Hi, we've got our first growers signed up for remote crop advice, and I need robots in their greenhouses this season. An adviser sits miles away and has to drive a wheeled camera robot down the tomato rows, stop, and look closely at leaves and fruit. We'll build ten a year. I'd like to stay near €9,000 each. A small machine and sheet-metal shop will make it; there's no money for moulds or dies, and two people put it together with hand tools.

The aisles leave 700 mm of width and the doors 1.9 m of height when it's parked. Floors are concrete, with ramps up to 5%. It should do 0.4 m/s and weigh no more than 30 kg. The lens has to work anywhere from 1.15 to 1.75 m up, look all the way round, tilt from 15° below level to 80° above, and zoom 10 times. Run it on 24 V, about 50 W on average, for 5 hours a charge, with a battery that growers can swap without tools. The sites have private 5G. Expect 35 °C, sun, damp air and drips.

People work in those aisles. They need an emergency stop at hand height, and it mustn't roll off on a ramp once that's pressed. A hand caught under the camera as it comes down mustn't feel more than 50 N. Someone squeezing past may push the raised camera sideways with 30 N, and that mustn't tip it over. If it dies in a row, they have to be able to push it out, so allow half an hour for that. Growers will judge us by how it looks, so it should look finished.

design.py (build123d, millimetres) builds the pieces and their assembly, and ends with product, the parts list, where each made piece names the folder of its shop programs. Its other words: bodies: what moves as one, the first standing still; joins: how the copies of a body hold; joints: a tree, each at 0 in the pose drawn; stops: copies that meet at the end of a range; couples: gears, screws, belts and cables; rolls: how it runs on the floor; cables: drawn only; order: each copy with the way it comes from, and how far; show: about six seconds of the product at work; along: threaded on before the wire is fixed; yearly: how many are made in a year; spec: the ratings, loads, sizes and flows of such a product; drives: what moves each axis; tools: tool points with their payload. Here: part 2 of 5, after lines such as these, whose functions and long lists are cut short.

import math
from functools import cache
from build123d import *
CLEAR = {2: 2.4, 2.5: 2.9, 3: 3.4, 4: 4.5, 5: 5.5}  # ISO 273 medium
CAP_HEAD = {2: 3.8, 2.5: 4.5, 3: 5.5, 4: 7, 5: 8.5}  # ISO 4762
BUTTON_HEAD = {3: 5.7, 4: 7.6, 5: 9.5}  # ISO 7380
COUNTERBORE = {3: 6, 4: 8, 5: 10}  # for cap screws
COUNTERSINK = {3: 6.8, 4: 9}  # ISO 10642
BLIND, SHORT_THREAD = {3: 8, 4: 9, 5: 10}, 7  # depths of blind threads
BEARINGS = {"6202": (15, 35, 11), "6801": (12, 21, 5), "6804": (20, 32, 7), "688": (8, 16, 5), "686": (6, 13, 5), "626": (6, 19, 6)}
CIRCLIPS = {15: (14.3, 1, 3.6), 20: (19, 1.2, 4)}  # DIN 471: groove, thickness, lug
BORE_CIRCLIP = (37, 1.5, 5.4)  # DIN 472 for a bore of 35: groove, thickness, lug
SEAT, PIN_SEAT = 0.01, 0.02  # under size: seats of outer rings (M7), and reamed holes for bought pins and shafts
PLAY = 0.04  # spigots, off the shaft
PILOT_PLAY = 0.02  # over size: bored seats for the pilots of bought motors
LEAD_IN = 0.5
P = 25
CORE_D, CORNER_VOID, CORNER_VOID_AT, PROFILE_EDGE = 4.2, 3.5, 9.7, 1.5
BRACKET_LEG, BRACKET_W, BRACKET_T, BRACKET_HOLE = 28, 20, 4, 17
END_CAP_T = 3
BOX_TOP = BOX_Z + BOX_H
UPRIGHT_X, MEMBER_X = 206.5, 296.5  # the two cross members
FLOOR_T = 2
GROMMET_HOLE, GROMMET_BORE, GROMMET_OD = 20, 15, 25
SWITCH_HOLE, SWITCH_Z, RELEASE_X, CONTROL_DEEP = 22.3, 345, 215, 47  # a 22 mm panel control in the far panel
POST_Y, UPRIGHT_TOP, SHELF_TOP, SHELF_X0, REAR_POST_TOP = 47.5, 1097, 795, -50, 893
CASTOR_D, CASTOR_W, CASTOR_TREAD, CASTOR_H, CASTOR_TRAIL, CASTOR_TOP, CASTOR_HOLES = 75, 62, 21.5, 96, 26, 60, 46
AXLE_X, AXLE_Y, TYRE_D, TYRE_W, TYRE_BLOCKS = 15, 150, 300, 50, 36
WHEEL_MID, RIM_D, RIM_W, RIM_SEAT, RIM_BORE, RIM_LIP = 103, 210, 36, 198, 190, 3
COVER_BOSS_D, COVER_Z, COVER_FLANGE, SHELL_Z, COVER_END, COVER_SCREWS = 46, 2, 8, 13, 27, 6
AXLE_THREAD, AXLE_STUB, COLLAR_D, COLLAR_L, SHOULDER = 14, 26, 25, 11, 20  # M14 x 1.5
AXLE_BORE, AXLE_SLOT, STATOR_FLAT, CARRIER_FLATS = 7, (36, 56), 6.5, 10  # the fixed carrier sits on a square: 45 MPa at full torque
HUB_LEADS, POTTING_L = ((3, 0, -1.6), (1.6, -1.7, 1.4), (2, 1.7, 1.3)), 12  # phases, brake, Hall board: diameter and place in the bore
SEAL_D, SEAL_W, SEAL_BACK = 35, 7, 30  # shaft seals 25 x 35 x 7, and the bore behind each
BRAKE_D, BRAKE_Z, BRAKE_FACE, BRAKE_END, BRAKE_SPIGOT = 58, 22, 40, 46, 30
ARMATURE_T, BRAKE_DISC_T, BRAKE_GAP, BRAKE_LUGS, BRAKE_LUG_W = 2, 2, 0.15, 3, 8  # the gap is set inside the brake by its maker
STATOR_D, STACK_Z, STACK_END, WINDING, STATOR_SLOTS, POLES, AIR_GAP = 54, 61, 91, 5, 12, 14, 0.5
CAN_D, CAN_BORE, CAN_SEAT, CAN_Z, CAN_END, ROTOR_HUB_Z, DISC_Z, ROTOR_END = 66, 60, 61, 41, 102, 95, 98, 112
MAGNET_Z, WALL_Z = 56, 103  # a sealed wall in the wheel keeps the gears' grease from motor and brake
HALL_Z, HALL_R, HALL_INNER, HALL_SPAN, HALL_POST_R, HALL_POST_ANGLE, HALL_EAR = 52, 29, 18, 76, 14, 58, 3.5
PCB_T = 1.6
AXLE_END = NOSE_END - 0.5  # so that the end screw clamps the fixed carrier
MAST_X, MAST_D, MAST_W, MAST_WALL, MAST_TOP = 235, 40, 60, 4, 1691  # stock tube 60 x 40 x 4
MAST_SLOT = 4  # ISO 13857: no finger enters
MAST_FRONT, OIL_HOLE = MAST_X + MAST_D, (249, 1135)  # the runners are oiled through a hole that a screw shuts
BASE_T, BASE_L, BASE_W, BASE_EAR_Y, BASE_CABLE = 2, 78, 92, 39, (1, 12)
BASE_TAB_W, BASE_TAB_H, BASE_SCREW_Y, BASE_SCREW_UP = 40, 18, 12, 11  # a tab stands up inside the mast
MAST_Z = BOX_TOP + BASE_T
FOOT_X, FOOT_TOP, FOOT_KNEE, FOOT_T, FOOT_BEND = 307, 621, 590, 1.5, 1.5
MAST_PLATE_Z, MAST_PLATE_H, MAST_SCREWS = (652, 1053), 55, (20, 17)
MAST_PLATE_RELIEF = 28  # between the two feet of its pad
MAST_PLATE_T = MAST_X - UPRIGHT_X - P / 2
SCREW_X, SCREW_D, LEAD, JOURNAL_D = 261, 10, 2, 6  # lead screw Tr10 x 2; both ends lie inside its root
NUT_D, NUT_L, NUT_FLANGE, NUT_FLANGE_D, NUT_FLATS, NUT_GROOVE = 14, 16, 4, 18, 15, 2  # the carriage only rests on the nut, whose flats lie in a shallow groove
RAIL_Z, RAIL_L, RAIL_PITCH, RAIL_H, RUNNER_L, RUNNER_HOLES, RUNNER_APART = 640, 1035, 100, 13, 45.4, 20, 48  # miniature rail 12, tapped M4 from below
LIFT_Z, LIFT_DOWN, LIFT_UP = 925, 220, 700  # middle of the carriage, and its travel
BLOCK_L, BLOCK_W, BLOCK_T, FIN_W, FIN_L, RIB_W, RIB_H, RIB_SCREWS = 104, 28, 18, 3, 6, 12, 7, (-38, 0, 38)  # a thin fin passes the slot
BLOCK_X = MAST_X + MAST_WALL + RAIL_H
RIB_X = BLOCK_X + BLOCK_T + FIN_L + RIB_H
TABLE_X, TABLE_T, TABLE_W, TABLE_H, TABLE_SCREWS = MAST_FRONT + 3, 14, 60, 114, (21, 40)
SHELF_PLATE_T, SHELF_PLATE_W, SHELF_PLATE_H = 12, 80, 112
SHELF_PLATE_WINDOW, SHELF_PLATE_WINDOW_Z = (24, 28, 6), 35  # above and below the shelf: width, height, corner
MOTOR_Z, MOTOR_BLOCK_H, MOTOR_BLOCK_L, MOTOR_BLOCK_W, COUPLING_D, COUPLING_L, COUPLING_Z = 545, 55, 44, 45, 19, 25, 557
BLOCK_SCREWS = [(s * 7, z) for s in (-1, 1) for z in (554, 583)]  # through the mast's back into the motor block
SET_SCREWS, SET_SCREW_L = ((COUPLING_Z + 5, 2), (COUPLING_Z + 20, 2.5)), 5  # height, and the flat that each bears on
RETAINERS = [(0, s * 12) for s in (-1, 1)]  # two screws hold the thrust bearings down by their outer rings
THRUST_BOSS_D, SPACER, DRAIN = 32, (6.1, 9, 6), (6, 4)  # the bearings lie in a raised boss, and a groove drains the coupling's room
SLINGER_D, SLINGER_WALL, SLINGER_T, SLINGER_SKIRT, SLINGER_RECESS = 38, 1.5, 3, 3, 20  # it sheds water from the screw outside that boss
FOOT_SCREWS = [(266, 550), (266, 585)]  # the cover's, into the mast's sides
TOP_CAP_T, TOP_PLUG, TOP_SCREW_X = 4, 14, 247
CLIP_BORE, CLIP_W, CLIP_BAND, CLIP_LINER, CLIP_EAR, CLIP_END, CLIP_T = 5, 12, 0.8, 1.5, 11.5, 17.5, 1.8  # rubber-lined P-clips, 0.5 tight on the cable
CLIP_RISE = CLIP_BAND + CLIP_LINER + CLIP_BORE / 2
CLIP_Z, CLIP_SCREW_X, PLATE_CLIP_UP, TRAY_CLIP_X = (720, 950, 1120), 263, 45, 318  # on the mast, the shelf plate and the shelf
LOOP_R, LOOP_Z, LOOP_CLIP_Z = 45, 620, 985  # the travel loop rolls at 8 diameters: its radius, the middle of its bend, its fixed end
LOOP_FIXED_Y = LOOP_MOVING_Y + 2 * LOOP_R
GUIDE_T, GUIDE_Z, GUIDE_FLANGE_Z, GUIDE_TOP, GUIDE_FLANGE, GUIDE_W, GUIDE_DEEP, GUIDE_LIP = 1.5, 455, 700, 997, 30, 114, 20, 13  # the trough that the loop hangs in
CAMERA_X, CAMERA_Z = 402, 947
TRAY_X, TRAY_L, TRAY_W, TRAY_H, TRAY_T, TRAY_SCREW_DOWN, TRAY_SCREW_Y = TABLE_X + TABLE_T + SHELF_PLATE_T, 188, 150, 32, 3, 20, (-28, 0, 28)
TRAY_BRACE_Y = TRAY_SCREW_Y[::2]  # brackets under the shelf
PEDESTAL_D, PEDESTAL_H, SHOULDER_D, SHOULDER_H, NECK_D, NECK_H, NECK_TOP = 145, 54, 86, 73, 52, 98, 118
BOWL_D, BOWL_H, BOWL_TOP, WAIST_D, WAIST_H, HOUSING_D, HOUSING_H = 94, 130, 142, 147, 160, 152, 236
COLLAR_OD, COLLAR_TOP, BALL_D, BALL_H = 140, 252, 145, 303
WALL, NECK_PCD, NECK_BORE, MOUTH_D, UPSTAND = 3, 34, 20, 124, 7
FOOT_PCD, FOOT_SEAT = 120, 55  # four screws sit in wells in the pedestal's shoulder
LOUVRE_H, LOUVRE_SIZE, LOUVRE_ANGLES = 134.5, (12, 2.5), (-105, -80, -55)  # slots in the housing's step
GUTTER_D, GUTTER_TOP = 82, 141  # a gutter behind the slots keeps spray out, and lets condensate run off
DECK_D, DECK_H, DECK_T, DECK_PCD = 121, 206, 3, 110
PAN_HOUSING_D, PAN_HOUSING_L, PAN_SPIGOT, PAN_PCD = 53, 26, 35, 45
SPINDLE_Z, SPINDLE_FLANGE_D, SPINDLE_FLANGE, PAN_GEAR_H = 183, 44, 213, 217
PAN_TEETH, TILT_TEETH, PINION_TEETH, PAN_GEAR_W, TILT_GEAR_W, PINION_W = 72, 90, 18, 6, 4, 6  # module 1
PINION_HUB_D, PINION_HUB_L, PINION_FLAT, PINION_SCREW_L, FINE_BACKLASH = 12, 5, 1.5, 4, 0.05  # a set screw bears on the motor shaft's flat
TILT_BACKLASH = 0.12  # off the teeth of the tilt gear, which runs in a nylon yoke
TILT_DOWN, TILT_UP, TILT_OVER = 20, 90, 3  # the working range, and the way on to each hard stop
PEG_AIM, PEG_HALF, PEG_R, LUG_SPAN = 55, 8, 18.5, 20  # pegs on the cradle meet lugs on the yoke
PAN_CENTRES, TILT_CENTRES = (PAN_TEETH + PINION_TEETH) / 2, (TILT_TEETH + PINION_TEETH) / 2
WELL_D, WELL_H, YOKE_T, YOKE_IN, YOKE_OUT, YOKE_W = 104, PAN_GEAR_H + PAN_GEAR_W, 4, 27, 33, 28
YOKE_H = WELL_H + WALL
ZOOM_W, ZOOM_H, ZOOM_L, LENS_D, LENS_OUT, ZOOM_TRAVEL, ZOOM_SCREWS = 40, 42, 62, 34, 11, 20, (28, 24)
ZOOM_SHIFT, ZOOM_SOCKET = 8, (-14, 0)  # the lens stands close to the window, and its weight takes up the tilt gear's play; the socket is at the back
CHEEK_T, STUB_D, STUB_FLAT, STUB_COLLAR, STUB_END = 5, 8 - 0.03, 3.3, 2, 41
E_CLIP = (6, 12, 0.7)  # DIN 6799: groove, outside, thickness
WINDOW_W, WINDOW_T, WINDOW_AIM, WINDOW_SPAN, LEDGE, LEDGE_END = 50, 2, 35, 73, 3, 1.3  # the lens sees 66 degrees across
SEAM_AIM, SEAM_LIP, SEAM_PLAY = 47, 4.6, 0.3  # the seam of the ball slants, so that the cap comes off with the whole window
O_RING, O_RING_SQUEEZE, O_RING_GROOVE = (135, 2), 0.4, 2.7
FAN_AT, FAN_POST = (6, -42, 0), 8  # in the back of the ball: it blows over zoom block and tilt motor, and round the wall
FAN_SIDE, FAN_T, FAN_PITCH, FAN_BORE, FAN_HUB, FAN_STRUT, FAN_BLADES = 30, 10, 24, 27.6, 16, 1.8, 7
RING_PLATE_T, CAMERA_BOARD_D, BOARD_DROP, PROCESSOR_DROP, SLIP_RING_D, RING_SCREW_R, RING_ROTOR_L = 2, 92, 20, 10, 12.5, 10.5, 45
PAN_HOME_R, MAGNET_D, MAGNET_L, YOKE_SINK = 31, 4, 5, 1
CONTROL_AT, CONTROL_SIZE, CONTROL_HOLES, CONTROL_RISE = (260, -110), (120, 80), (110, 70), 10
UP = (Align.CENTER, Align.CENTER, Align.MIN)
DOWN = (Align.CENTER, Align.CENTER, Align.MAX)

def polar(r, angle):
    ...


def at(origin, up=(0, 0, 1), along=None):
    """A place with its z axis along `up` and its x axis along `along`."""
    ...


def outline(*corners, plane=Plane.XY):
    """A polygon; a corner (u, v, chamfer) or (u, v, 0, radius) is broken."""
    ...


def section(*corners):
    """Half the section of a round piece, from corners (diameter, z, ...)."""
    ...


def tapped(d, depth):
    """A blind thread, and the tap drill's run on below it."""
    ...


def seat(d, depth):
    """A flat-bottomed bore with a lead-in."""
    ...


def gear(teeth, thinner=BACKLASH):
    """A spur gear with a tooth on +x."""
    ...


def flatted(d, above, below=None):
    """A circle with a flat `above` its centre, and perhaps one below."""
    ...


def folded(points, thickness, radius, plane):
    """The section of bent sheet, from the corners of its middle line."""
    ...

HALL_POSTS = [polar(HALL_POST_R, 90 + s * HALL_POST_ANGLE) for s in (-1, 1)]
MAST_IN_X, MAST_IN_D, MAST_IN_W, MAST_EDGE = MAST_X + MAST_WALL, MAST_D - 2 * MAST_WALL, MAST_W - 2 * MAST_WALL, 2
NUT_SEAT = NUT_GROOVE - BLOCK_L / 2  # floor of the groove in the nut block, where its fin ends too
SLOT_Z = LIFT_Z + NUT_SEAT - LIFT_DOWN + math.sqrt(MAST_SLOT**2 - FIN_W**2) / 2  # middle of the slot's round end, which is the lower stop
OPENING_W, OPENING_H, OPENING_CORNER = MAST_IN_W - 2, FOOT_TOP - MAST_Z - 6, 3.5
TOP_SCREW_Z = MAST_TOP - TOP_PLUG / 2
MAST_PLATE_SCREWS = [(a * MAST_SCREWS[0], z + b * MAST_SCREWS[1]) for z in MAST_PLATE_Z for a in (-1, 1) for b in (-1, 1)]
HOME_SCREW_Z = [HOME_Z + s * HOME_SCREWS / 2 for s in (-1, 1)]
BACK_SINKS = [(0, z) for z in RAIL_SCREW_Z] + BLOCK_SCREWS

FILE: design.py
BASE_SCREWS = [(s * BASE_SCREW_Y, MAST_Z + BASE_SCREW_UP) for s in (-1, 1)]
SIDE_THREADS = [(x, s, z, 4) for x, z in FOOT_SCREWS for s in (-1, 1)] + [(OIL_HOLE[0], -1, OIL_HOLE[1], 4)] + [(CLIP_SCREW_X, 1, z, 5) for z in CLIP_Z]  # x, side, z, size


def mast_section():
    with BuildSketch() as sketch:
        with Locations((MAST_X + MAST_D / 2 - SCREW_X, 0)):
            RectangleRounded(MAST_D, MAST_W, MAST_EDGE)
            Rectangle(MAST_IN_D, MAST_IN_W, mode=Mode.SUBTRACT)
    return sketch.sketch


def make_mast():
    length, back, front = MAST_TOP - MAST_Z, MAST_X - SCREW_X, MAST_FRONT - SCREW_X
    with BuildPart() as mast:
        extrude(mast_section(), length)
        with BuildSketch(Plane.YZ.offset(front)):
            with Locations((0, SLOT_Z - MAST_Z + length / 2)):  # slot for the nut block's fin
                SlotCenterToCenter(length, MAST_SLOT, rotation=90)
            RectangleRounded(OPENING_W, 2 * OPENING_H, OPENING_CORNER)  # opening for the motor
        extrude(amount=-MAST_WALL, mode=Mode.SUBTRACT)
        with Locations(*[at((back, y, z - MAST_Z), (-1, 0, 0)) for y, z in BACK_SINKS]):
            CounterSinkHole(CLEAR[4] / 2, COUNTERSINK[4] / 2, MAST_WALL, 90)
        with Locations(*[at((back, y, z - MAST_Z), (-1, 0, 0)) for y, z in MAST_PLATE_SCREWS + BASE_SCREWS]):
            Hole(4 / 2, MAST_WALL)
        with Locations(at((TOP_SCREW_X - SCREW_X, 0, TOP_SCREW_Z - MAST_Z), (0, 1, 0))):
            Hole(CLEAR[4] / 2)
        with Locations(*[at((0, MAST_W / 2, z - MAST_Z), (0, 1, 0)) for z in HOME_SCREW_Z]):
            Hole(CLEAR[3] / 2, MAST_WALL)
        for x, s, z, d in SIDE_THREADS:
            with Locations(at((x - SCREW_X, s * MAST_W / 2, z - MAST_Z), (0, s, 0))):
                Hole(d / 2, MAST_WALL)
    return mast.part


def make_mast_plate():
    """A pad behind the mast, with a thin ear on each upright."""
    with BuildPart() as plate:
        Box(2 * POST_Y + P, MAST_PLATE_H, BRACKET_T, align=UP)
        Box(MAST_W, MAST_PLATE_H, MAST_PLATE_T, align=UP)
        with Locations((0, 0, BRACKET_T)):
            Box(MAST_PLATE_RELIEF, MAST_PLATE_H, MAST_PLATE_T, align=UP, mode=Mode.SUBTRACT)
        with GridLocations(2 * POST_Y, 2 * MAST_SCREWS[1], 2, 2):
            Hole(CLEAR[5] / 2)
        with GridLocations(2 * MAST_SCREWS[0], 2 * MAST_SCREWS[1], 2, 2):
            Hole(CLEAR[4] / 2)
    return plate.part


BASE_KNEE = MAST_IN_X - SCREW_X + 2 * BASE_T  # where the tab's bend begins


def base_plan():
    """The flat part, notched for the tab."""
    ear, rear = MEMBER_X - SCREW_X, FOOT_X + 2 - SCREW_X
    with BuildSketch() as flat:
        with Locations((rear - BASE_L / 2, 0)):
            Rectangle(BASE_L, MAST_W + 2 * FOOT_T)
        with Locations((ear, 0)):
            Rectangle(P, BASE_W)
        fillet(flat.vertices(), 3)
        with Locations((BASE_KNEE + BASE_T, 0)):
            Rectangle(BASE_L, BASE_TAB_W + 2 * BASE_T, align=(Align.MAX, Align.CENTER), mode=Mode.SUBTRACT)
            Rectangle(BASE_T, BASE_TAB_W, align=(Align.MAX, Align.CENTER))
        with Locations(*[(ear, s * BASE_EAR_Y) for s in (-1, 1)]):
            Circle(CLEAR[5] / 2, mode=Mode.SUBTRACT)
        with Locations(BASE_CABLE):
            Circle(GROMMET_HOLE / 2, mode=Mode.SUBTRACT)
    return flat.sketch


def make_mast_base():
    t, tab = BASE_T, MAST_IN_X - SCREW_X + BASE_T / 2
    with BuildPart() as base:
        extrude(base_plan(), t)
        extrude(folded([(BASE_KNEE + t, t / 2), (tab, t / 2), (tab, t + BASE_TAB_H)], t, t, Plane.XZ), BASE_TAB_W / 2, both=True)
        with Locations(*[at((tab + t / 2, y, z - BOX_TOP), (1, 0, 0)) for y, z in BASE_SCREWS]):
            Hole(CLEAR[4] / 2, t)
    return base.part


FOOT_W, FOOT_RELIEF, LID_RUN = MAST_W + 2 * FOOT_T, 3.5, FOOT_X - MAST_FRONT - 2
FOOT_SIDE = [(x - SCREW_X, z - MAST_Z) for x, z in ((MAST_X, MAST_Z), (FOOT_X, MAST_Z), (FOOT_X, FOOT_KNEE - 2), (FOOT_X - 6, FOOT_KNEE - 2), (FOOT_X - 6, FOOT_KNEE + 6), (MAST_FRONT, FOOT_TOP), (MAST_X, FOOT_TOP))]


def make_foot_cover():
    t, back, rear, knee = FOOT_T, MAST_X - SCREW_X, FOOT_X - SCREW_X - FOOT_T / 2, FOOT_KNEE - MAST_Z
    side = (FOOT_W - t) / 2
    with BuildPart() as cover:
        extrude(folded([(back, -side), (rear, -side), (rear, side), (back, side)], t, FOOT_BEND, Plane.XY), FOOT_TOP - MAST_Z, dir=(0, 0, 1))
        extrude(outline(*FOOT_SIDE, plane=Plane.XZ), FOOT_W, both=True, mode=Mode.INTERSECT)
        extrude(folded([(rear, knee - 5), (rear, knee + 2), (rear - LID_RUN, knee + 2 + LID_RUN)], t, FOOT_BEND, Plane.XZ), FOOT_W / 2 - FOOT_RELIEF, both=True)  # sloping lid
        with Locations(*[at((x - SCREW_X, 0, z - MAST_Z), (0, 1, 0)) for x, z in FOOT_SCREWS]):
            Hole(CLEAR[4] / 2)
    return cover.part


GUIDE_Y, GUIDE_RELIEF = MAST_W / 2, 5
GUIDE_SCREW_Z = [z for z in CLIP_Z if z < GUIDE_TOP]  # it shares the screws of these clips


def make_cable_guide():
    """A flange on the mast's far side, a web between the loop and all other leads, and a hooked rim round the loop's fixed leg."""
    t = GUIDE_T
    web, lip, near, far = MAST_FRONT - t / 2, MAST_FRONT - 1.5 * t + GUIDE_DEEP, GUIDE_Y + t / 2, GUIDE_Y + GUIDE_W - t / 2
    with BuildPart() as guide:
        extrude(folded([(MAST_FRONT - GUIDE_FLANGE, near), (web, near), (web, far), (lip, far), (lip, GUIDE_Y + GUIDE_W - GUIDE_LIP)], t, t, Plane.XY.offset(GUIDE_Z)), GUIDE_TOP - GUIDE_Z, dir=(0, 0, 1))
        with Locations((MAST_FRONT, GUIDE_Y, GUIDE_FLANGE_Z)):  # clear of the foot cover and the home switch's screws
            Box(2 * GUIDE_FLANGE, 2 * GUIDE_RELIEF, GUIDE_FLANGE_Z - GUIDE_Z, align=DOWN, mode=Mode.SUBTRACT)
        with Locations(*[at((CLIP_SCREW_X, GUIDE_Y + t, z), (0, 1, 0)) for z in GUIDE_SCREW_Z], at((MAST_FRONT, LOOP_FIXED_Y - CLIP_EAR, LOOP_CLIP_Z), (1, 0, 0))):
            Hole(CLEAR[5] / 2, t)
    return guide.part


NEMA = {17: (42.3, 48, 31, 3, 4.5, 22, 2, 5, 24), 8: (20, 38, 16, 2, 2.5, 15, 1.5, 4, 15)}  # side, length, hole pitch, thread, its depth, pilot, its height, shaft, its length
COUPLING_ROOM, COUPLING_ROOM_H, BLOCK_PLAY, MOTOR_GRIP = NEMA[17][5] + 0.1, 39, 0.2, 46
SPACER_ROOM, KEY_WAY, BLOCK_BACK = 16, 6, MAST_IN_X - SCREW_X
BLOCK_FRONT = BLOCK_BACK + MOTOR_BLOCK_L


def motor_block_plan():
    """It lies on the mast's back wall and stands out of the front opening; the home switch's lead passes beside it."""
    return Pos(BLOCK_BACK + MOTOR_BLOCK_L / 2, 0) * RectangleRounded(MOTOR_BLOCK_L, MOTOR_BLOCK_W, 1.5)


def make_motor_block():
    _, od, w = BEARINGS["626"]
    plan = motor_block_plan()
    with BuildPart() as block:
        extrude(plan, MOTOR_GRIP)
        Cylinder(THRUST_BOSS_D / 2, MOTOR_BLOCK_H, align=UP)
        with Locations((0, 0, MOTOR_BLOCK_H)):
            Hole(SPACER_ROOM / 2)
            seat(od - SEAT, 2 * w)
            with GridLocations(NEMA[17][2], NEMA[17][2], 2, 2):
                Hole(CLEAR[3] / 2)
            with Locations(*RETAINERS):
                tapped(3, SHORT_THREAD)
        Cylinder(COUPLING_ROOM / 2, COUPLING_ROOM_H, align=UP, mode=Mode.SUBTRACT)
        Box(BLOCK_FRONT, *DRAIN, align=(Align.MIN, Align.CENTER, Align.MIN), mode=Mode.SUBTRACT)
        with Locations(*[at((BLOCK_BACK, y, z - MOTOR_Z), (-1, 0, 0)) for y, z in BLOCK_SCREWS]):
            tapped(4, SHORT_THREAD)
        with Locations(*[at((BLOCK_FRONT, 0, z - MOTOR_Z), (1, 0, 0)) for z, _ in SET_SCREWS]):
            Hole(KEY_WAY / 2, BLOCK_FRONT)  # a key reaches the coupling's screws
    return block.part


def slinger_section():
    """From the top of the motor block's boss; it is clamped between a spacer and the lead screw's shoulder."""
    under, bore = SPACER[2], SLINGER_D - 2 * SLINGER_WALL
    return section((JOURNAL_D, under), (SLINGER_RECESS, under), (SLINGER_RECESS, under - 2), (bore, under - 2), (bore, -SLINGER_SKIRT), (SLINGER_D, -SLINGER_SKIRT), (SLINGER_D, under),
                   (SCREW_D + 2, under + SLINGER_T), (JOURNAL_D, under + SLINGER_T))


def make_slinger():
    with BuildPart() as slinger:
        revolve(slinger_section(), Axis.Z)
    return slinger.part


def top_cap_plans():
    """The lid, and the plug that goes into the mast."""
    return (Pos(MAST_X + MAST_D / 2 - SCREW_X, 0) * RectangleRounded(MAST_D, MAST_W, MAST_EDGE),
            Pos(MAST_IN_X + MAST_IN_D / 2 - SCREW_X, 0) * RectangleRounded(MAST_IN_D - BLOCK_PLAY, MAST_IN_W - BLOCK_PLAY, 2))


def make_top_cap():
    (_, od, w), (lid, plug) = BEARINGS["686"], top_cap_plans()
    with BuildPart() as cap:
        extrude(lid, TOP_CAP_T)
        extrude(plug, -TOP_PLUG)
        chamfer(cap.edges().group_by(Axis.Z)[0], LEAD_IN)
        with Locations(at((0, 0, -TOP_PLUG), (0, 0, -1))):
            Hole(SCREW_D / 2, w + 3)
            seat(od - SEAT, w)
        with Locations(*[at((TOP_SCREW_X - SCREW_X, s * (MAST_IN_W - BLOCK_PLAY) / 2, -TOP_PLUG / 2), (0, s, 0)) for s in (-1, 1)]):
            tapped(4, BLIND[4])
    return cap.part


RUNNER_SCREWS = [(a * RUNNER_HOLES / 2, r * RUNNER_APART / 2 + b * RUNNER_HOLES / 2) for r in (-1, 1) for a in (-1, 1) for b in (-1, 1)]
RUNNER_GRIP, TABLE_GRIP, PLATE_GRIP = 13, 4.5, 6  # under the heads of their screws


def make_nut_block():
    back, rib = BLOCK_X - SCREW_X, RIB_X - SCREW_X
    with BuildPart() as block:
        with Locations((back + BLOCK_T / 2, 0, 0)):
            Box(BLOCK_T, BLOCK_W, BLOCK_L)
        with Locations((back + BLOCK_T + FIN_L / 2, 0, 0)):
            Box(FIN_L, FIN_W, BLOCK_L)
        with Locations((rib - RIB_H / 2, 0, 0)):
            Box(RIB_H, RIB_W, BLOCK_L)
        with Locations((0, 0, NUT_SEAT)):
            Box(2 * rib, NUT_FLATS + BLOCK_PLAY, NUT_GROOVE, align=DOWN, mode=Mode.SUBTRACT)
        with Locations(at((0, 0, NUT_SEAT), (0, 0, -1))):
            Hole((SCREW_D + 1) / 2)
            Hole((NUT_D + 0.1) / 2, NUT_L + 1)  # the nut's nose has the lead-in
        with Locations(*[at((back + BLOCK_T, y, z), (1, 0, 0)) for y, z in RUNNER_SCREWS]):
            CounterBoreHole(CLEAR[3] / 2, COUNTERBORE[3] / 2, BLOCK_T - RUNNER_GRIP)
        with Locations(*[at((rib, 0, z), (1, 0, 0)) for z in RIB_SCREWS]):
            tapped(4, RIB_H - 0.5)
    return block.part


def make_lift_table():
    with BuildPart() as table:
        Box(TABLE_W, TABLE_H, TABLE_T, align=UP)
        Box(RIB_W + 0.1, TABLE_H, RIB_X - TABLE_X, align=UP, mode=Mode.SUBTRACT)  # groove for the nut block's rib
        with Locations(*[(0, z, TABLE_T) for z in RIB_SCREWS]):
            CounterBoreHole(CLEAR[4] / 2, COUNTERBORE[4] / 2, TABLE_X + TABLE_T - RIB_X - TABLE_GRIP)
        with GridLocations(2 * TABLE_SCREWS[0], 2 * TABLE_SCREWS[1], 2, 2):
            Hole(5 / 2)
    return table.part


TRAY_SCREW_Z = CAMERA_Z - TRAY_SCREW_DOWN


def make_shelf_plate():
    with BuildPart() as plate:
        Box(SHELF_PLATE_W, SHELF_PLATE_H, SHELF_PLATE_T, align=UP)
        with Locations((0, 0, SHELF_PLATE_T)), GridLocations(2 * TABLE_SCREWS[0], 2 * TABLE_SCREWS[1], 2, 2):
            CounterBoreHole(CLEAR[5] / 2, COUNTERBORE[5] / 2, SHELF_PLATE_T - PLATE_GRIP)
        with Locations(*[(y, TRAY_SCREW_Z - LIFT_Z) for y in TRAY_SCREW_Y]):
            Hole(5 / 2)
        with BuildSketch():
            with GridLocations(0, 2 * SHELF_PLATE_WINDOW_Z, 1, 2):
                RectangleRounded(*SHELF_PLATE_WINDOW)
        extrude(amount=SHELF_PLATE_T, mode=Mode.SUBTRACT)
        with Locations(at((SHELF_PLATE_W / 2, PLATE_CLIP_UP, SHELF_PLATE_T / 2), (1, 0, 0))):  # for the clip at the loop's moving end
            tapped(5, BLIND[5])
    return plate.part


TRAY_CORNER = 2 * TRAY_T + 1.5  # from a corner to the end of a flange
TRAY_BRACE_SCREWS = [(TRAY_X + TRAY_T + BRACKET_HOLE - CAMERA_X, y) for y in TRAY_BRACE_Y]


def make_camera_shelf():
    t, x0, x1, y = TRAY_T, TRAY_X - CAMERA_X + TRAY_T / 2, TRAY_X + TRAY_L - CAMERA_X - TRAY_T / 2, (TRAY_W - TRAY_T) / 2
    with BuildPart() as tray:
        extrude(folded([(x0, -TRAY_H), (x0, -t / 2), (x1, -t / 2), (x1, -TRAY_H)], t, t, Plane.XZ), TRAY_W / 2 - TRAY_CORNER, both=True)
        extrude(folded([(-y, -TRAY_H), (-y, -t / 2), (y, -t / 2), (y, -TRAY_H)], t, t, Plane.YZ.offset((x0 + x1) / 2)), TRAY_L / 2 - TRAY_CORNER, both=True)
        Hole(SWITCH_HOLE / 2, t)
        with PolarLocations(FOOT_PCD / 2, 4, 45):
            Hole(CLEAR[4] / 2, t)
        with Locations(*[at((x0 + t / 2, v, -TRAY_SCREW_DOWN), (1, 0, 0)) for v in TRAY_SCREW_Y]):
            Hole(CLEAR[5] / 2, t)
        with Locations(*TRAY_BRACE_SCREWS):
            Hole(CLEAR[5] / 2, t)
        with Locations(at((TRAY_CLIP_X + CLIP_EAR - CAMERA_X, TRAY_W / 2, -TRAY_SCREW_DOWN), (0, 1, 0))):
            Hole(CLEAR[5] / 2, t)
    return tray.part


# ---- Camera, inside; z counts from its shelf, and the lens looks along +y
THIRDS = (30, 150, 270)  # three screws, clear of the pan motor on +y
INSERT_L = {3: 6, 4: 6}


def thirds(pcd, z=0, angles=THIRDS):
    return [(*polar(pcd / 2, a), z) for a in angles]


def make_pedestal():
    mouth = FOOT_PCD - 18
    with BuildPart() as hollow:
        revolve(section((0, 0), (mouth, 0), (mouth, 4), (PEDESTAL_D - 2 * WALL, 4, 0, 3), (PEDESTAL_D - 2 * WALL, PEDESTAL_H - 1.5, 0, 7), (SHOULDER_D - 4, SHOULDER_H - 2.5, 0, 18),
                        (NECK_D - 2 * WALL, NECK_H - 1, 0, 22), (NECK_D - 2 * WALL, NECK_TOP - 10), (0, NECK_TOP - 10)), Axis.Z)
        with PolarLocations(FOOT_PCD / 2, 4, 45):  # columns for the screws
            Cylinder(COUNTERBORE[4] / 2 + 2, NECK_H, align=UP, mode=Mode.SUBTRACT)
    with BuildPart() as pedestal:
        revolve(section((NECK_BORE, 0), (PEDESTAL_D, 0, 0, 1), (PEDESTAL_D, PEDESTAL_H, 0, 10), (SHOULDER_D, SHOULDER_H, 0, 16), (NECK_D, NECK_H, 0, 22), (NECK_D, NECK_TOP), (NECK_BORE, NECK_TOP)), Axis.Z)
        add(hollow.part, mode=Mode.SUBTRACT)
        with Locations((0, 0, SHOULDER_H)), PolarLocations(FOOT_PCD / 2, 4, 45):
            CounterBoreHole(CLEAR[4] / 2, COUNTERBORE[4] / 2, SHOULDER_H - FOOT_SEAT)
        with Locations(*thirds(NECK_PCD, NECK_TOP)):
            Hole(5 / 2, 10)
    return pedestal.part


def make_camera_housing():
    lip = HOUSING_H - WALL
    with BuildPart() as housing:
        revolve(section((NECK_BORE, NECK_TOP), (NECK_D + 8, NECK_TOP, 0, 3), (BOWL_D, BOWL_H, 0, 6), (BOWL_D + 2, BOWL_TOP, 0, 2), (WAIST_D, WAIST_H, 0, 10), (HOUSING_D, HOUSING_H, 0, 2), (MOUTH_D + 2 * WALL, HOUSING_H),
                        (MOUTH_D + 2 * WALL, HOUSING_H + UPSTAND), (MOUTH_D, HOUSING_H + UPSTAND), (MOUTH_D, lip), (HOUSING_D - 2 * WALL, lip, 0, 2), (WAIST_D - 2 * WALL, WAIST_H + 1.5, 0, 7),
                        (BOWL_D - 4, BOWL_TOP + 2, 0, 4), (BOWL_D - 2 * WALL, LOUVRE_H), (GUTTER_D, LOUVRE_H), (GUTTER_D, GUTTER_TOP), (GUTTER_D - 4, GUTTER_TOP), (GUTTER_D - 4, BOWL_H - 1.5),
                        (NECK_D + 8, NECK_TOP + 4, 0, 3), (NECK_BORE, NECK_TOP + 4)), Axis.Z)
        with Locations(*[Location((*polar(BOWL_D / 2, a), LOUVRE_H), (0, 0, a)) for a in LOUVRE_ANGLES]):
            Box(3 * WALL, *LOUVRE_SIZE, align=UP, mode=Mode.SUBTRACT)
        for a in THIRDS:  # lugs for the deck
            with BuildSketch(Location((0, 0, DECK_H), (0, 0, a))):
                with Locations((DECK_PCD / 2 + 5.5, 0)):
                    RectangleRounded(23, 11, 2)
                with Locations((DECK_PCD / 2, 0)):
                    Circle(4 / 2, mode=Mode.SUBTRACT)
            extrude(amount=-12)
            with Locations(Location((*polar(WAIST_D / 2 - 2, a), DECK_H), (0, 0, a))):
                Box(3, 11, 12, align=DOWN)
        with Locations(*thirds(NECK_PCD, NECK_TOP + 4)):
            Hole(CLEAR[4] / 2, 4)
    return housing.part


PAN_HOME, MAGNET_HOLE, MAGNET_DEEP = polar(PAN_HOME_R, 210), MAGNET_D + 0.1, MAGNET_L + 0.1


PILOT_SEAT = NEMA[8][5] + PILOT_PLAY
DECK_BORES = [((0, 0), PAN_SPIGOT), ((0, PAN_CENTRES), PILOT_SEAT)]  # bored in one set-up: they fix the pan gears' centres


def make_deck():
    with BuildPart() as deck:
        with BuildSketch():
            Circle(DECK_D / 2)
            for place, d in DECK_BORES:
                with Locations(place):
                    Circle(d / 2, mode=Mode.SUBTRACT)
            with Locations(*thirds(DECK_PCD), *thirds(PAN_PCD)):
                Circle(CLEAR[3] / 2, mode=Mode.SUBTRACT)
            with Locations((0, PAN_CENTRES)), GridLocations(NEMA[8][2], NEMA[8][2], 2, 2):
                Circle(CLEAR[2] / 2, mode=Mode.SUBTRACT)
            with Locations(PAN_HOME):
                Circle(5 / 2, mode=Mode.SUBTRACT)
        extrude(amount=DECK_T)
    return deck.part


def pan_housing_section():
    _, od, w = BEARINGS["6804"]
    od, low, seat = od - SEAT, -PAN_HOUSING_L, SPINDLE_Z + 3 + w - DECK_H
    return section((od, low, LEAD_IN), (PAN_HOUSING_D, low, LEAD_IN), (PAN_HOUSING_D, 0, LEAD_IN), (PAN_SPIGOT - PLAY, 0), (PAN_SPIGOT - PLAY, DECK_T, 0.3), (od, DECK_T, 0.3), (od, DECK_T - w), (28, DECK_T - w), (28, seat), (od, seat))


def make_pan_housing():
    with BuildPart() as housing:
        revolve(pan_housing_section(), Axis.Z)
        with Locations(*thirds(PAN_PCD), *[at(p, (0, 0, -1)) for p in thirds(PAN_PCD, -PAN_HOUSING_L)]):
            tapped(3, BLIND[3])
    return housing.part


SPINDLE_TOP, RING_ROTOR_D, RING_ROTOR_Z = YOKE_H + YOKE_T - 1, 6, 204

def pan_spindle_section():
    d, (groove, clip, _), seat = BEARINGS["6804"][0], CIRCLIPS[20], SPINDLE_Z + 3
    return section((SLIP_RING_D + 1.5, SPINDLE_Z), (d, SPINDLE_Z, LEAD_IN), (d, seat - clip - 0.1), (groove, seat - clip - 0.1), (groove, seat), (d, seat), (d, DECK_H + DECK_T), (d + 3.5, DECK_H + DECK_T), (d + 3.5, SPINDLE_FLANGE),
                   (SPINDLE_FLANGE_D, SPINDLE_FLANGE, 0.3), (SPINDLE_FLANGE_D, PAN_GEAR_H, 0.3), (d - PLAY, PAN_GEAR_H), (d - PLAY, SPINDLE_TOP, LEAD_IN), (RING_ROTOR_D + 0.1, SPINDLE_TOP), (RING_ROTOR_D + 0.1, RING_ROTOR_Z), (SLIP_RING_D + 1.5, RING_ROTOR_Z))


YOKE_SCREWS = [(a * 9, b * 15) for a in (-1, 1) for b in (-1, 1)]


def make_pan_spindle():
    with BuildPart() as spindle:
        revolve(pan_spindle_section(), Axis.Z)
        with Locations((0, 0, PAN_GEAR_H)), Locations(*YOKE_SCREWS):
            Hole(3 / 2)
    return spindle.part


def make_pan_gear():
    """Of the deck's metal, so that heat doesn't close the mesh."""
    with BuildPart() as wheel:
        extrude(gear(PAN_TEETH, FINE_BACKLASH), PAN_GEAR_W)
        Hole(BEARINGS["6804"][0] / 2)
        with Locations(*YOKE_SCREWS):
            Hole(CLEAR[3] / 2)
        with Locations((*PAN_HOME, PAN_GEAR_W)):
            Hole(MAGNET_HOLE / 2, MAGNET_DEEP)  # the ball's well shuts the home magnet in
    return wheel.part


def pinion_section():
    bore = NEMA[8][7]
    return section((bore, -PINION_HUB_L), (PINION_HUB_D, -PINION_HUB_L, 0.3), (PINION_HUB_D, 0), (PINION_TEETH + 2, 0), (PINION_TEETH + 2, PINION_W), (bore, PINION_W))


def make_pinion():
    """It slides on by hand."""
    with BuildPart() as pinion:
        extrude(gear(PINION_TEETH, FINE_BACKLASH), PINION_W, both=True)
        revolve(pinion_section(), Axis.Z, mode=Mode.INTERSECT)
        with Locations(at((0, PINION_HUB_D / 2, -PINION_HUB_L / 2), (0, 1, 0))):
            Cylinder(3 / 2, PINION_HUB_D / 2, align=DOWN, mode=Mode.SUBTRACT)
    return pinion.part


def make_slip_ring_plate():
    with BuildPart() as plate:
        with BuildSketch():
            Circle(PAN_HOUSING_D / 2 + 2)
            Circle(SLIP_RING_D / 2 + 0.25, mode=Mode.SUBTRACT)
            with Locations(*thirds(PAN_PCD)):
                Circle(CLEAR[3] / 2, mode=Mode.SUBTRACT)
            with PolarLocations(RING_SCREW_R, 2):
                Circle(2 / 2, mode=Mode.SUBTRACT)
        extrude(amount=RING_PLATE_T)
    return plate.part


def make_camera_board():
    with BuildPart() as board:
        Cylinder(CAMERA_BOARD_D / 2, PCB_T, align=UP)
        with Locations(*thirds(PAN_PCD)):
            Hole(3.2 / 2)
        Hole(8 / 2)  # the video lead passes to the processor board
    return board.part


WINDOW_PLACE = Rotation(WINDOW_AIM - 90, 0, 0)  # the middle of the window lies on this z axis
WINDOW_FOOT = BALL_D / 2 * math.cos(math.radians(WINDOW_SPAN))


def window_zone(grown, ends):
    """The slab of space that the window fills, about the middle of the ball, grown at its sides and at its ends."""
    with BuildPart() as zone:
        with BuildSketch(Plane(WINDOW_PLACE).offset(WINDOW_FOOT - ends)):
            Rectangle(WINDOW_W + 2 * grown, 2 * BALL_D)
        extrude(amount=BALL_D)
    return zone.part


def hollow_ball(outer, wall):
    with BuildPart() as ball:
        Sphere(outer, rotation=(0, 0, -90))
        Sphere(outer - wall, rotation=(0, 0, -90), mode=Mode.SUBTRACT)
    return ball.part


SEAM = Rotation(SEAM_AIM - 90, 0, 0)  # the cap lifts off along this z axis
CAP_SCREW_RISE = 6  # degrees above the seam
CAP_SCREWS = [SEAM * at(way * (BALL_D / 2 - 0.2), way) for u, v in [polar(1, CAP_SCREW_RISE)] for way in (Vector(-u, 0, v), Vector(u, 0, v))]
FAN = at(FAN_AT, (0, -1, 0), (1, 0, 0))  # its outlet; the inlet faces the wall
FAN_SEATS = [FAN * at((s * FAN_PITCH / 2, -s * FAN_PITCH / 2, FAN_T), (0, 0, -1)) for s in (-1, 1)]


def ball_band(outer, inner, z0, z1, width=BALL_D):
    """Part of a hollow ball, between two heights over the seam."""
    with BuildPart() as band:
        Sphere(outer, rotation=(SEAM_AIM - 90, 0, -90))
        Sphere(inner, rotation=(SEAM_AIM - 90, 0, -90), mode=Mode.SUBTRACT)
        with BuildSketch(Plane(SEAM).offset(z0)):
            Rectangle(2 * BALL_D, width)
        extrude(amount=z1 - z0, mode=Mode.INTERSECT)
    return band.part


def make_ball_bowl():
    """The black collar, its well and the lower half of the ball; the origin is the middle of the ball."""
    r, top, well, skirt = BALL_D / 2, COLLAR_TOP - BALL_H, WELL_H - BALL_H, HOUSING_H + 1.5 - BALL_H
    lip = r - WALL - SEAM_PLAY
    with BuildPart() as posts:  # for the fan
        with Locations(*FAN_SEATS):
            Cylinder(FAN_POST / 2, r, align=DOWN)
        Sphere(r - 1, mode=Mode.INTERSECT)
    with BuildPart() as bowl:
        add(ball_band(r, r - WALL, -BALL_D, 0, 2 * BALL_D))
        add(ball_band(r - 1, lip - WALL, -WALL, -0.5))
        add(ball_band(lip, lip - WALL, -1, SEAM_LIP))  # the lip that centres the cap
        add(ball_band(lip - 0.1, lip - 8, -2.5, 12, 12))  # lugs for the cap's screws
        with BuildSketch(Plane(SEAM).offset((SEAM_LIP - O_RING_GROOVE) / 2)):
            Circle(r)
            Circle(O_RING[0] / 2 + O_RING_SQUEEZE, mode=Mode.SUBTRACT)
        extrude(amount=O_RING_GROOVE, mode=Mode.SUBTRACT)
        split(bisect_by=Plane.XY.offset(top - 1), keep=Keep.TOP)
        revolve(section((BEARINGS["6804"][0] + 0.4, well), (WELL_D, well, 0, 2), (WELL_D, top - WALL), (COLLAR_OD - 2 * WALL, top - WALL), (COLLAR_OD - 2 * WALL, skirt), (COLLAR_OD, skirt), (COLLAR_OD, top, 0, 4),
                        (WELL_D - 8, top), (WELL_D - 8, well + WALL), (BEARINGS["6804"][0] + 0.4, well + WALL)), Axis.Z)
        with Locations(*[(x, y, well + WALL) for x, y in YOKE_SCREWS]):
            Hole(CLEAR[3] / 2, WALL)
        add(posts.part)
        with Locations(*[place * Pos(0, 0, -WALL) for place in CAP_SCREWS], *FAN_SEATS):
            Hole(4 / 2, 9)
    return bowl.part


def make_ball_cap():
    r = BALL_D / 2
    with BuildPart() as ledge:  # the window is glued on it
        add(hollow_ball(r - WINDOW_T - 0.1, 2))
        add(window_zone(LEDGE, LEDGE_END), mode=Mode.INTERSECT)
        add(window_zone(-LEDGE, -LEDGE), mode=Mode.SUBTRACT)
    with BuildPart() as cap:
        add(hollow_ball(r, WALL))
        add(window_zone(0.3, 0.3), mode=Mode.SUBTRACT)
        add(ledge.part)
        split(bisect_by=Plane(SEAM), keep=Keep.TOP)
        with Locations(SEAM):  # lead-in for the O-ring
            Cone(r - WALL + LEAD_IN, r - WALL - LEAD_IN, 4 * LEAD_IN, align=UP, mode=Mode.SUBTRACT)
        with Locations(*CAP_SCREWS):
            CounterSinkHole(CLEAR[3] / 2, COUNTERSINK[3] / 2, WALL + 1, 90)
    return cap.part


def make_window():
    r = BALL_D / 2
    with BuildPart() as window:
        Sphere(r, rotation=(0, 90, 0))
        Sphere(r - WINDOW_T, rotation=(0, 90, 0), mode=Mode.SUBTRACT)
        with Locations((0, 0, WINDOW_FOOT)):
            Box(WINDOW_W, 2 * BALL_D, BALL_D, align=UP, mode=Mode.INTERSECT)
    return window.part


YOKE_SEAT = BEARINGS["688"][1] + PLAY  # both rings of the tilt bearings are bonded with retaining compound
FORK_Z, FORK_EAR = -19, 7.5  # the optical fork, below the tilt axis


def sector(inner, a0, a1):
    """Part of a ring about the tilt axis, out to the stops' radius."""
    with BuildSketch() as sketch:
        Circle(PEG_R)
        Circle(inner, mode=Mode.SUBTRACT)
        Polygon((0, 0), polar(2 * PEG_R, a0), polar(2 * PEG_R, a1), align=None, mode=Mode.INTERSECT)
    return sketch.sketch


def make_yoke():
    """About the tilt axis."""
    w, low = BEARINGS["688"][2], YOKE_H - BALL_H
    first, last = PEG_AIM - PEG_HALF - TILT_DOWN - TILT_OVER, PEG_AIM + PEG_HALF + TILT_UP + TILT_OVER
    with BuildPart() as yoke:
        with BuildSketch(Plane.XY.offset(low)):
            RectangleRounded(2 * YOKE_OUT, YOKE_W + 12, 4)
            Circle(BEARINGS["6804"][0] / 2 + 0.2, mode=Mode.SUBTRACT)
            with Locations(*YOKE_SCREWS):
                Circle(CLEAR[3] / 2, mode=Mode.SUBTRACT)
        extrude(amount=YOKE_T)
        with Locations(*[(x, y, low + YOKE_T) for x, y in YOKE_SCREWS]):
            Hole(COUNTERBORE[3] / 2, YOKE_SINK)
        for x in (-YOKE_OUT, YOKE_IN):
            with BuildSketch(Plane.YZ.offset(x)):
                Circle(YOKE_W / 2)
                Rectangle(YOKE_W, -low, align=(Align.CENTER, Align.MAX))
                add([sector(YOKE_W / 2 - 1, a, a + LUG_SPAN) for a in (first - LUG_SPAN, last)])  # the tilt's stops
            extrude(amount=YOKE_OUT - YOKE_IN)
        with Locations(*[at((s * YOKE_OUT, 0, 0), (s, 0, 0)) for s in (-1, 1)]):
            CounterBoreHole(13 / 2, YOKE_SEAT / 2, w, YOKE_OUT)
        with Locations(at((YOKE_OUT, 0, -TILT_CENTRES), (1, 0, 0))):  # seat of the tilt motor, bored with that of the bearing above it
            Hole(PILOT_SEAT / 2, YOKE_OUT)
            with GridLocations(NEMA[8][2], NEMA[8][2], 2, 2):
                CounterBoreHole(CLEAR[2] / 2, 4.4 / 2, 2, YOKE_OUT)
        with Locations((YOKE_OUT, -YOKE_W / 2, -TILT_CENTRES)):  # way for the pinion's set screw and its key
            Box(7, YOKE_W, 4, mode=Mode.SUBTRACT)
        with Locations(at((-YOKE_OUT, 0, -TILT_CENTRES - 4), (-1, 0, 0))):
            Hole(14 / 2, YOKE_OUT)  # way for the leads
        with Locations(at((-YOKE_OUT, 0, FORK_Z - FORK_EAR), (-1, 0, 0))):
            Hole(1.8 / 2, YOKE_OUT)
    return yoke.part


CRADLE_HALF = ZOOM_W / 2 + CHEEK_T + 0.3


def make_lens_cradle():
    """About the tilt axis."""
    low, peg = -ZOOM_H / 2 - WALL, (PEG_AIM - PEG_HALF, PEG_AIM + PEG_HALF)
    with BuildPart() as cradle:
        extrude(Plane.YZ * sector(YOKE_W / 2 + 0.6, *peg), YOKE_OUT - 2, both=True)
        with BuildSketch(Plane.YZ):
            Circle(11)
            Polygon((-11, 0), (ZOOM_SHIFT - 18, low), (ZOOM_SHIFT + 18, low), (11, 0), align=None)
            add(sector(10, *peg))
            add(flatted(STUB_D + 0.1, STUB_FLAT + 0.05), mode=Mode.SUBTRACT)
        extrude(amount=CRADLE_HALF, both=True)
        with Locations((0, ZOOM_SHIFT)):
            Box(ZOOM_W + 0.6, ZOOM_L, ZOOM_H, mode=Mode.SUBTRACT)
            with GridLocations(*ZOOM_SCREWS, 2, 2):
                Hole(CLEAR[2] / 2)
    return cradle.part


STUB_GROOVE = [YOKE_OUT + STUB_COLLAR + TILT_GEAR_W + k for k in (0, E_CLIP[2] + 0.05)]


def tilt_stub_section():
    inner = CRADLE_HALF - CHEEK_T
    return section((0, inner), (STUB_D, inner, LEAD_IN), (STUB_D, YOKE_OUT), (10.5, YOKE_OUT), (10.5, YOKE_OUT + STUB_COLLAR), (STUB_D, YOKE_OUT + STUB_COLLAR),
                   (STUB_D, STUB_GROOVE[0]), (E_CLIP[0], STUB_GROOVE[0]), (E_CLIP[0], STUB_GROOVE[1]), (STUB_D, STUB_GROOVE[1]), (STUB_D, STUB_END, LEAD_IN), (0, STUB_END))


STUB_FLATS = [(CRADLE_HALF - CHEEK_T, CRADLE_HALF), (YOKE_OUT + STUB_COLLAR, STUB_END)]


def make_tilt_stub():
    with BuildPart() as stub:
        revolve(tilt_stub_section(), Axis.Z)
        for z0, z1 in STUB_FLATS:
            with Locations((0, STUB_FLAT + 1, z0)):
                Box(STUB_D, 2, z1 - z0, align=UP, mode=Mode.SUBTRACT)
    return stub.part


def tilt_gear_bore():
    return flatted(STUB_D - 0.06, STUB_FLAT - 0.03)


def make_tilt_gear():
    with BuildPart() as wheel:
        extrude(gear(TILT_TEETH, TILT_BACKLASH), TILT_GEAR_W)
        extrude(tilt_gear_bore(), TILT_GEAR_W, mode=Mode.SUBTRACT)
        with Locations(at((0, 0, 0), (0, 0, -1))):
            CounterSinkHole(STUB_FLAT - 0.1, STUB_D / 2 + LEAD_IN, TILT_GEAR_W, 90)
    return wheel.part


FLAG_T, FLAG_ANGLE = 2, -90 - TILT_DOWN


def make_tilt_flag():
    with BuildPart() as flag:
        with BuildSketch():
            Circle(8)
            with Locations(Location(polar(10, FLAG_ANGLE), FLAG_ANGLE)):  # the finger that trips the fork at the lower end of the tilt
                SlotOverall(16, 4)
            add(flatted(STUB_D + 0.1, STUB_FLAT + 0.05), mode=Mode.SUBTRACT)
        extrude(amount=FLAG_T)
    return flag.part


def make_control_board():
    with BuildPart() as board:
        with BuildSketch():
            RectangleRounded(*CONTROL_SIZE, 3)
            with GridLocations(*CONTROL_HOLES, 2, 2):
                Circle(3.2 / 2, mode=Mode.SUBTRACT)
        extrude(amount=PCB_T)
    return board.part


# ---- Bought parts
@cache
def screw(standard, d, length):
    with BuildPart() as part:
        if standard == "ISO4762":
            height, top = d, [(CAP_HEAD[d], 0), (CAP_HEAD[d], d, d / 10), (0, d)]
        elif standard == "ISO7380":
            height, top = 0.55 * d, [(BUTTON_HEAD[d], 0), (BUTTON_HEAD[d], 0.1 * d), (0.8 * BUTTON_HEAD[d], 0.37 * d), (0.8 * d, 0.55 * d), (0, 0.55 * d)]
        else:
            height, top = 0, [(2.24 * d, 0), (0, 0)]
        revolve(section((0, -length), (d, -length, 0.12 * d), (d, -0.62 * d * (standard == "ISO10642")), *top), Axis.Z)
        with BuildSketch(Plane.XY.offset(height)):
            RegularPolygon(0.4 * d if standard == "ISO4762" else 0.3 * d, 6, major_radius=False)
        extrude(amount=-0.4 * d, mode=Mode.SUBTRACT)
    return part.part


def sleeve(bore, od, length, align=UP):
    with BuildPart() as part:
        Cylinder(od / 2, length, align=align)
        if bore:
            Hole(bore / 2)
    return part.part


def hex_nut(d, across, height):
    with BuildPart() as nut:
        with BuildSketch():
            RegularPolygon(across / 2, 6, major_radius=False)
            Circle(d / 2, mode=Mode.SUBTRACT)
        extrude(amount=height)
    return nut.part


def lock_nut(d, across, height, overall):
    with BuildPart() as nut:
        add(hex_nut(d, across, height))
        revolve(section((d, height), (0.94 * across, height), (0.8 * across, overall), (d, overall)), Axis.Z)
    return nut.part


def make_e_clip():
    groove, outside, t = E_CLIP
    with BuildPart() as clip:
        with BuildSketch():
            Circle(outside / 2)
            Circle(groove / 2, mode=Mode.SUBTRACT)
            Polygon((-2.6, 0), (-2.6, 2), (-3.6, outside / 2), (3.6, outside / 2), (2.6, 2), (2.6, 0), align=None, mode=Mode.SUBTRACT)
        extrude(amount=t)
    return clip.part


def make_potting():
    """Silicone round the leads in the mouth of the axle: it seals the hub and holds them."""
    with BuildPart() as plug:
        Cylinder((AXLE_BORE - PLAY) / 2, POTTING_L, align=UP)
        for d, u, v in HUB_LEADS:
            with Locations((u, v)):
                Hole(d / 2)
    return plug.part


def standoff(length):
    """M3, male at z = 0 and female at the top."""
    with BuildPart() as part:
        with BuildSketch():
            RegularPolygon(5.5 / 2, 6, major_radius=False)
        extrude(amount=length)
        Cylinder(3 / 2, 6, align=DOWN)
        with Locations((0, 0, length)):
            Hole(3 / 2, 7)
    return part.part


def inner_ring(name):
    d, od, w = BEARINGS[name]
    return sleeve(d, d + 0.32 * (od - d), w)


def outer_ring(name):
    d, od, w = BEARINGS[name]
    with BuildPart() as ring:
        revolve(section((d + 0.32 * (od - d) + 0.5, 0), (od, 0, 0.3), (od, w, 0.3), (d + 0.32 * (od - d) + 0.5, w)), Axis.Z)
    return ring.part


def circlip(d):
    groove, t, lug = CIRCLIPS[d]
    with BuildPart() as ring:
        with BuildSketch():
            with Locations((0, 0.5)):
                Circle(groove / 2 + lug / 2)
            Rectangle(10, groove / 2 + lug, align=(Align.CENTER, Align.MAX))
            Circle(groove / 2 + lug, mode=Mode.INTERSECT)
            Circle(groove / 2, mode=Mode.SUBTRACT)
            Rectangle(3.4, d, align=(Align.CENTER, Align.MAX), mode=Mode.SUBTRACT)
        extrude(amount=t)
    return ring.part


def make_bore_circlip():
    groove, t, lug = BORE_CIRCLIP
    with BuildPart() as ring:
        with BuildSketch():
            Circle(groove / 2)
            with Locations((0, -0.7)):
                Circle(groove / 2 - lug / 2, mode=Mode.SUBTRACT)
            with Locations((0, lug - groove / 2)):
                Rectangle(17, 2, align=(Align.CENTER, Align.MAX))
            Rectangle(6.8, groove, align=(Align.CENTER, Align.MAX), mode=Mode.SUBTRACT)
        extrude(amount=t)
    return ring.part


def make_slot_nut():
    with BuildPart() as nut:
        extrude(outline((-5, 0), (-5, -3.1, 1), (5, -3.1, 1), (5, 0), plane=Plane.YZ), 2.9, both=True)
        extrude(outline((-2.9, -2.9), (2.9, -2.9, 0, 2.9), (2.9, 2.9), (-2.9, 2.9, 0, 2.9)), 1.3)  # the neck lets it turn one way
        Hole(5 / 2)
    return nut.part


def make_corner_bracket():
    leg, t = BRACKET_LEG, BRACKET_T
    with BuildPart() as bracket:
        extrude(outline((0, 0, 2), (leg, 0), (leg, t), (t, leg), (0, leg), plane=Plane.XZ), BRACKET_W / 2, both=True)
        with Locations((t + leg / 2, 0, t)):
            Box(leg, BRACKET_W - 5, leg, align=UP, mode=Mode.SUBTRACT)
        with Locations((BRACKET_HOLE, 0, 0), at((0, 0, BRACKET_HOLE), (1, 0, 0))):
            Hole(CLEAR[5] / 2)
    return bracket.part


def make_end_cap():
    with BuildPart() as cap:
        with BuildSketch():
            RectangleRounded(P, P, PROFILE_EDGE)
        extrude(amount=END_CAP_T)
        Cylinder(CORE_D / 2 + 0.02, 8, align=DOWN)
    return cap.part


def make_grommet():
    """Pushed in from above; its tapered lip springs out under the panel."""
    top, lip = 2, GROMMET_HOLE + 2
    with BuildPart() as grommet:
        revolve(section((GROMMET_BORE, top, 0, 0.4), (GROMMET_OD, top, 0, 0.8), (GROMMET_OD, 0), (GROMMET_HOLE, 0), (GROMMET_HOLE, -FLOOR_T), (lip, -FLOOR_T), (GROMMET_HOLE - 2, -FLOOR_T - 3),
                        (GROMMET_BORE, -FLOOR_T - 3, 0, 0.4)), Axis.Z)
    return grommet.part


def make_cable_clip():
    """The steel band, drawn closed; the cable runs along y, and the screw is at +x."""
    t = CLIP_BAND
    r, bend, upper = CLIP_RISE - t / 2, CLIP_LINER + t / 2, CLIP_T - t / 2
    fall = math.degrees(math.asin((CLIP_RISE - upper - bend) / (r + bend)))
    knee = polar(r + bend, fall)[0]
    with BuildPart() as band:
        with BuildLine(Plane.XZ) as path:
            Line((CLIP_END, t / 2), (0, t / 2))
            CenterArc((0, CLIP_RISE), r, -90, -270 - fall)
            CenterArc((knee, upper + bend), bend, 180 - fall, 90 + fall)
            Line((knee, upper), (CLIP_END, upper))
        with BuildSketch(Plane(origin=(CLIP_END, 0, t / 2), x_dir=(0, 1, 0), z_dir=(-1, 0, 0))):
            Rectangle(CLIP_W, t)
        sweep(path=path.line)
        with Locations((CLIP_EAR, 0)):
            Hole(5.3 / 2)
        fillet(band.edges().filter_by(Axis.Z).group_by(Axis.X)[-1], 0.4 * CLIP_W)
    return band.part


def make_cable_clip_liner():
    """A rubber channel that grips the band's edges."""
    t = CLIP_BAND
    with BuildPart() as liner:
        with BuildSketch(Plane.YZ) as channel:
            with Locations((0, CLIP_LINER / 2)):
                Rectangle(CLIP_W + 3 * t, CLIP_LINER + 2 * t)
            with Locations((0, t / 2)):
                Rectangle(CLIP_W + 0.1, t + 0.1, mode=Mode.SUBTRACT)
            with Locations((0, -0.5)):
                Rectangle(CLIP_W - 4, 1.2, mode=Mode.SUBTRACT)
        extrude(amount=3.6)
        revolve(channel.sketch, Axis((0, 0, CLIP_RISE), (0, 1, 0)), 272)
        split(bisect_by=Plane.XY)  # the screw presses its lips flat
    return liner.part


def make_tyre():
    bead, flange, crown = RIM_W / 2 - RIM_LIP, RIM_D / 2, TYRE_D / 2
    with BuildPart() as tyre:
        with BuildSketch(Plane.XZ):
            with BuildLine():
                Polyline((RIM_SEAT / 2, 0), (RIM_SEAT / 2, bead), (flange + 0.2, bead), (flange + 0.2, RIM_W / 2))
                ThreePointArc((flange + 0.2, RIM_W / 2), (crown - 25, TYRE_W / 2), (crown - 7, 18))
                TangentArc((crown, 0), (crown - 7, 18), tangent=(0, 1))
                mirror(about=Plane.XZ)
            make_face()
            with Locations((crown, -5), (crown, 5)):
                Rectangle(5, 2, mode=Mode.SUBTRACT)
        revolve(axis=Axis.Z)
        for s in (-1, 1):  # shoulder blocks
            with Locations((0, 0, s * 16)), PolarLocations(crown, TYRE_BLOCKS, 90 * s / TYRE_BLOCKS):
                Box(18, 4, 14, mode=Mode.SUBTRACT)
    return tyre.part


def make_shaft_seal():
    with BuildPart() as seal:
        revolve(section((27, 0), (SEAL_D, 0, 0.5), (SEAL_D, SEAL_W, 0.5), (32, SEAL_W), (32, 2), (29, 2), (29, 6), (27, 6), (COLLAR_D, 4.5), (27, 2)), Axis.Z)
    return seal.part


def stator_bore():
    return flatted(BEARINGS["6202"][0], STATOR_FLAT)


def make_stator():
    """Laminated stack on a sleeve, with two posts for the Hall board."""
    with BuildPart() as stator:
        with BuildSketch(Plane.XY.offset(STACK_Z)):
            Circle(STATOR_D / 2)
            Circle(STATOR_D / 2 - 1.5, mode=Mode.SUBTRACT)
            with PolarLocations(STATOR_D / 2, STATOR_SLOTS):
                Rectangle(6, 2.5, mode=Mode.SUBTRACT)
            with PolarLocations(STATOR_D / 2 - 6, STATOR_SLOTS, 180 / STATOR_SLOTS):
                Rectangle(11, 4)
            Circle(16.5)
        extrude(amount=STACK_END - STACK_Z)
        with Locations((0, 0, BRAKE_END)):
            Cylinder(9.5, STACK_Z - BRAKE_END, align=UP)
            with Locations((0, 8, 0)):
                Box(8, 16, AXLE_SLOT[1] - BRAKE_END + 2, align=UP, mode=Mode.SUBTRACT)  # way for the leads
        with Locations(*[at((x, y, HALL_Z + PCB_T), (0, 0, -1)) for x, y in HALL_POSTS]):
            Cylinder(2.5, STACK_Z - HALL_Z - PCB_T, align=DOWN)
            Hole(2.5 / 2, 6)
        extrude(stator_bore(), AXLE_END, mode=Mode.SUBTRACT)
    return stator.part


def make_windings():
    stack, middle = STACK_END - STACK_Z, (STACK_Z + STACK_END) / 2
    with BuildPart() as coils:
        for k in range(STATOR_SLOTS):
            way = (*polar(1, (k + 0.5) * 360 / STATOR_SLOTS), 0)
            with BuildSketch(at((17.2 * way[0], 17.2 * way[1], middle), way, (0, 0, 1))):
                RectangleRounded(stack + 2 * WINDING, 8.8, 4)
                Rectangle(stack, 4, mode=Mode.SUBTRACT)
            extrude(amount=7.5)
        with Locations((0, 0, STACK_Z - WINDING)):  # the wires that link the coils
            add(sleeve(34, 42, 2))
    return coils.part


def make_magnets():
    with BuildPart() as magnets:
        with BuildSketch(Plane.XY.offset(MAGNET_Z)):
            Circle(CAN_BORE / 2 - 0.03)
            Circle(STATOR_D / 2 + AIR_GAP, mode=Mode.SUBTRACT)
            with PolarLocations(STATOR_D / 2 + AIR_GAP, POLES):
                Rectangle(3.6, 1, mode=Mode.SUBTRACT)
        extrude(amount=STACK_END - MAGNET_Z)
    return magnets.part


def make_brake_coil():
    """Magnet body and counter plate, fast to each other: the springs' force stays inside the brake."""
    nose, counter = COVER_END + 1, BRAKE_FACE + ARMATURE_T + BRAKE_DISC_T + BRAKE_GAP
    with BuildPart() as coil:
        revolve(section((0, BRAKE_Z), (SHOULDER, BRAKE_Z), (SHOULDER, nose), (BRAKE_D, nose, 1), (BRAKE_D, BRAKE_FACE), (BRAKE_SPIGOT, BRAKE_FACE), (BRAKE_SPIGOT, counter), (BRAKE_D, counter), (BRAKE_D, BRAKE_END, 0.5), (0, BRAKE_END)), Axis.Z)
        with Locations((0, 0, BRAKE_Z)):
            Cylinder(BEARINGS["6202"][0] / 2, 2, align=UP, mode=Mode.SUBTRACT)
        extrude(stator_bore(), AXLE_END, mode=Mode.SUBTRACT)
        with Locations((0, STATOR_FLAT, AXLE_SLOT[0])):
            Box(8, 12, BRAKE_END - AXLE_SLOT[0], align=UP, mode=Mode.SUBTRACT)  # way for its lead
    return coil.part


def make_brake_armature():
    """Drawn lifted, on the pole face; without current, springs press it and the disc on the counter plate."""
    return sleeve(BRAKE_SPIGOT + 0.1, BRAKE_D, ARMATURE_T)


def make_brake_disc():
    """Lined on both faces; the rotor can turns it by its lugs."""
    with BuildPart() as disc:
        with BuildSketch():
            Circle(BRAKE_D / 2)
            with PolarLocations(BRAKE_D / 2, BRAKE_LUGS):
                Rectangle(CAN_D - BRAKE_D, BRAKE_LUG_W - 0.1)
            Circle(BRAKE_SPIGOT / 2 + 0.1, mode=Mode.SUBTRACT)
        extrude(amount=BRAKE_DISC_T)
    return disc.part


def make_castor_mount():
    with BuildPart() as mount:
        with BuildSketch():
            RectangleRounded(CASTOR_TOP, CASTOR_TOP, 4)
            with GridLocations(CASTOR_HOLES, CASTOR_HOLES, 2, 2):
                Circle(3, mode=Mode.SUBTRACT)
        extrude(amount=-2)
        Cylinder(21.6, 9, align=DOWN)  # ball race
        Cylinder(5, 42.8, align=DOWN)
    return mount.part


CASTOR_AXLE = Location((CASTOR_TRAIL, 0, CASTOR_D / 2 - CASTOR_H), (90, 0, 0))
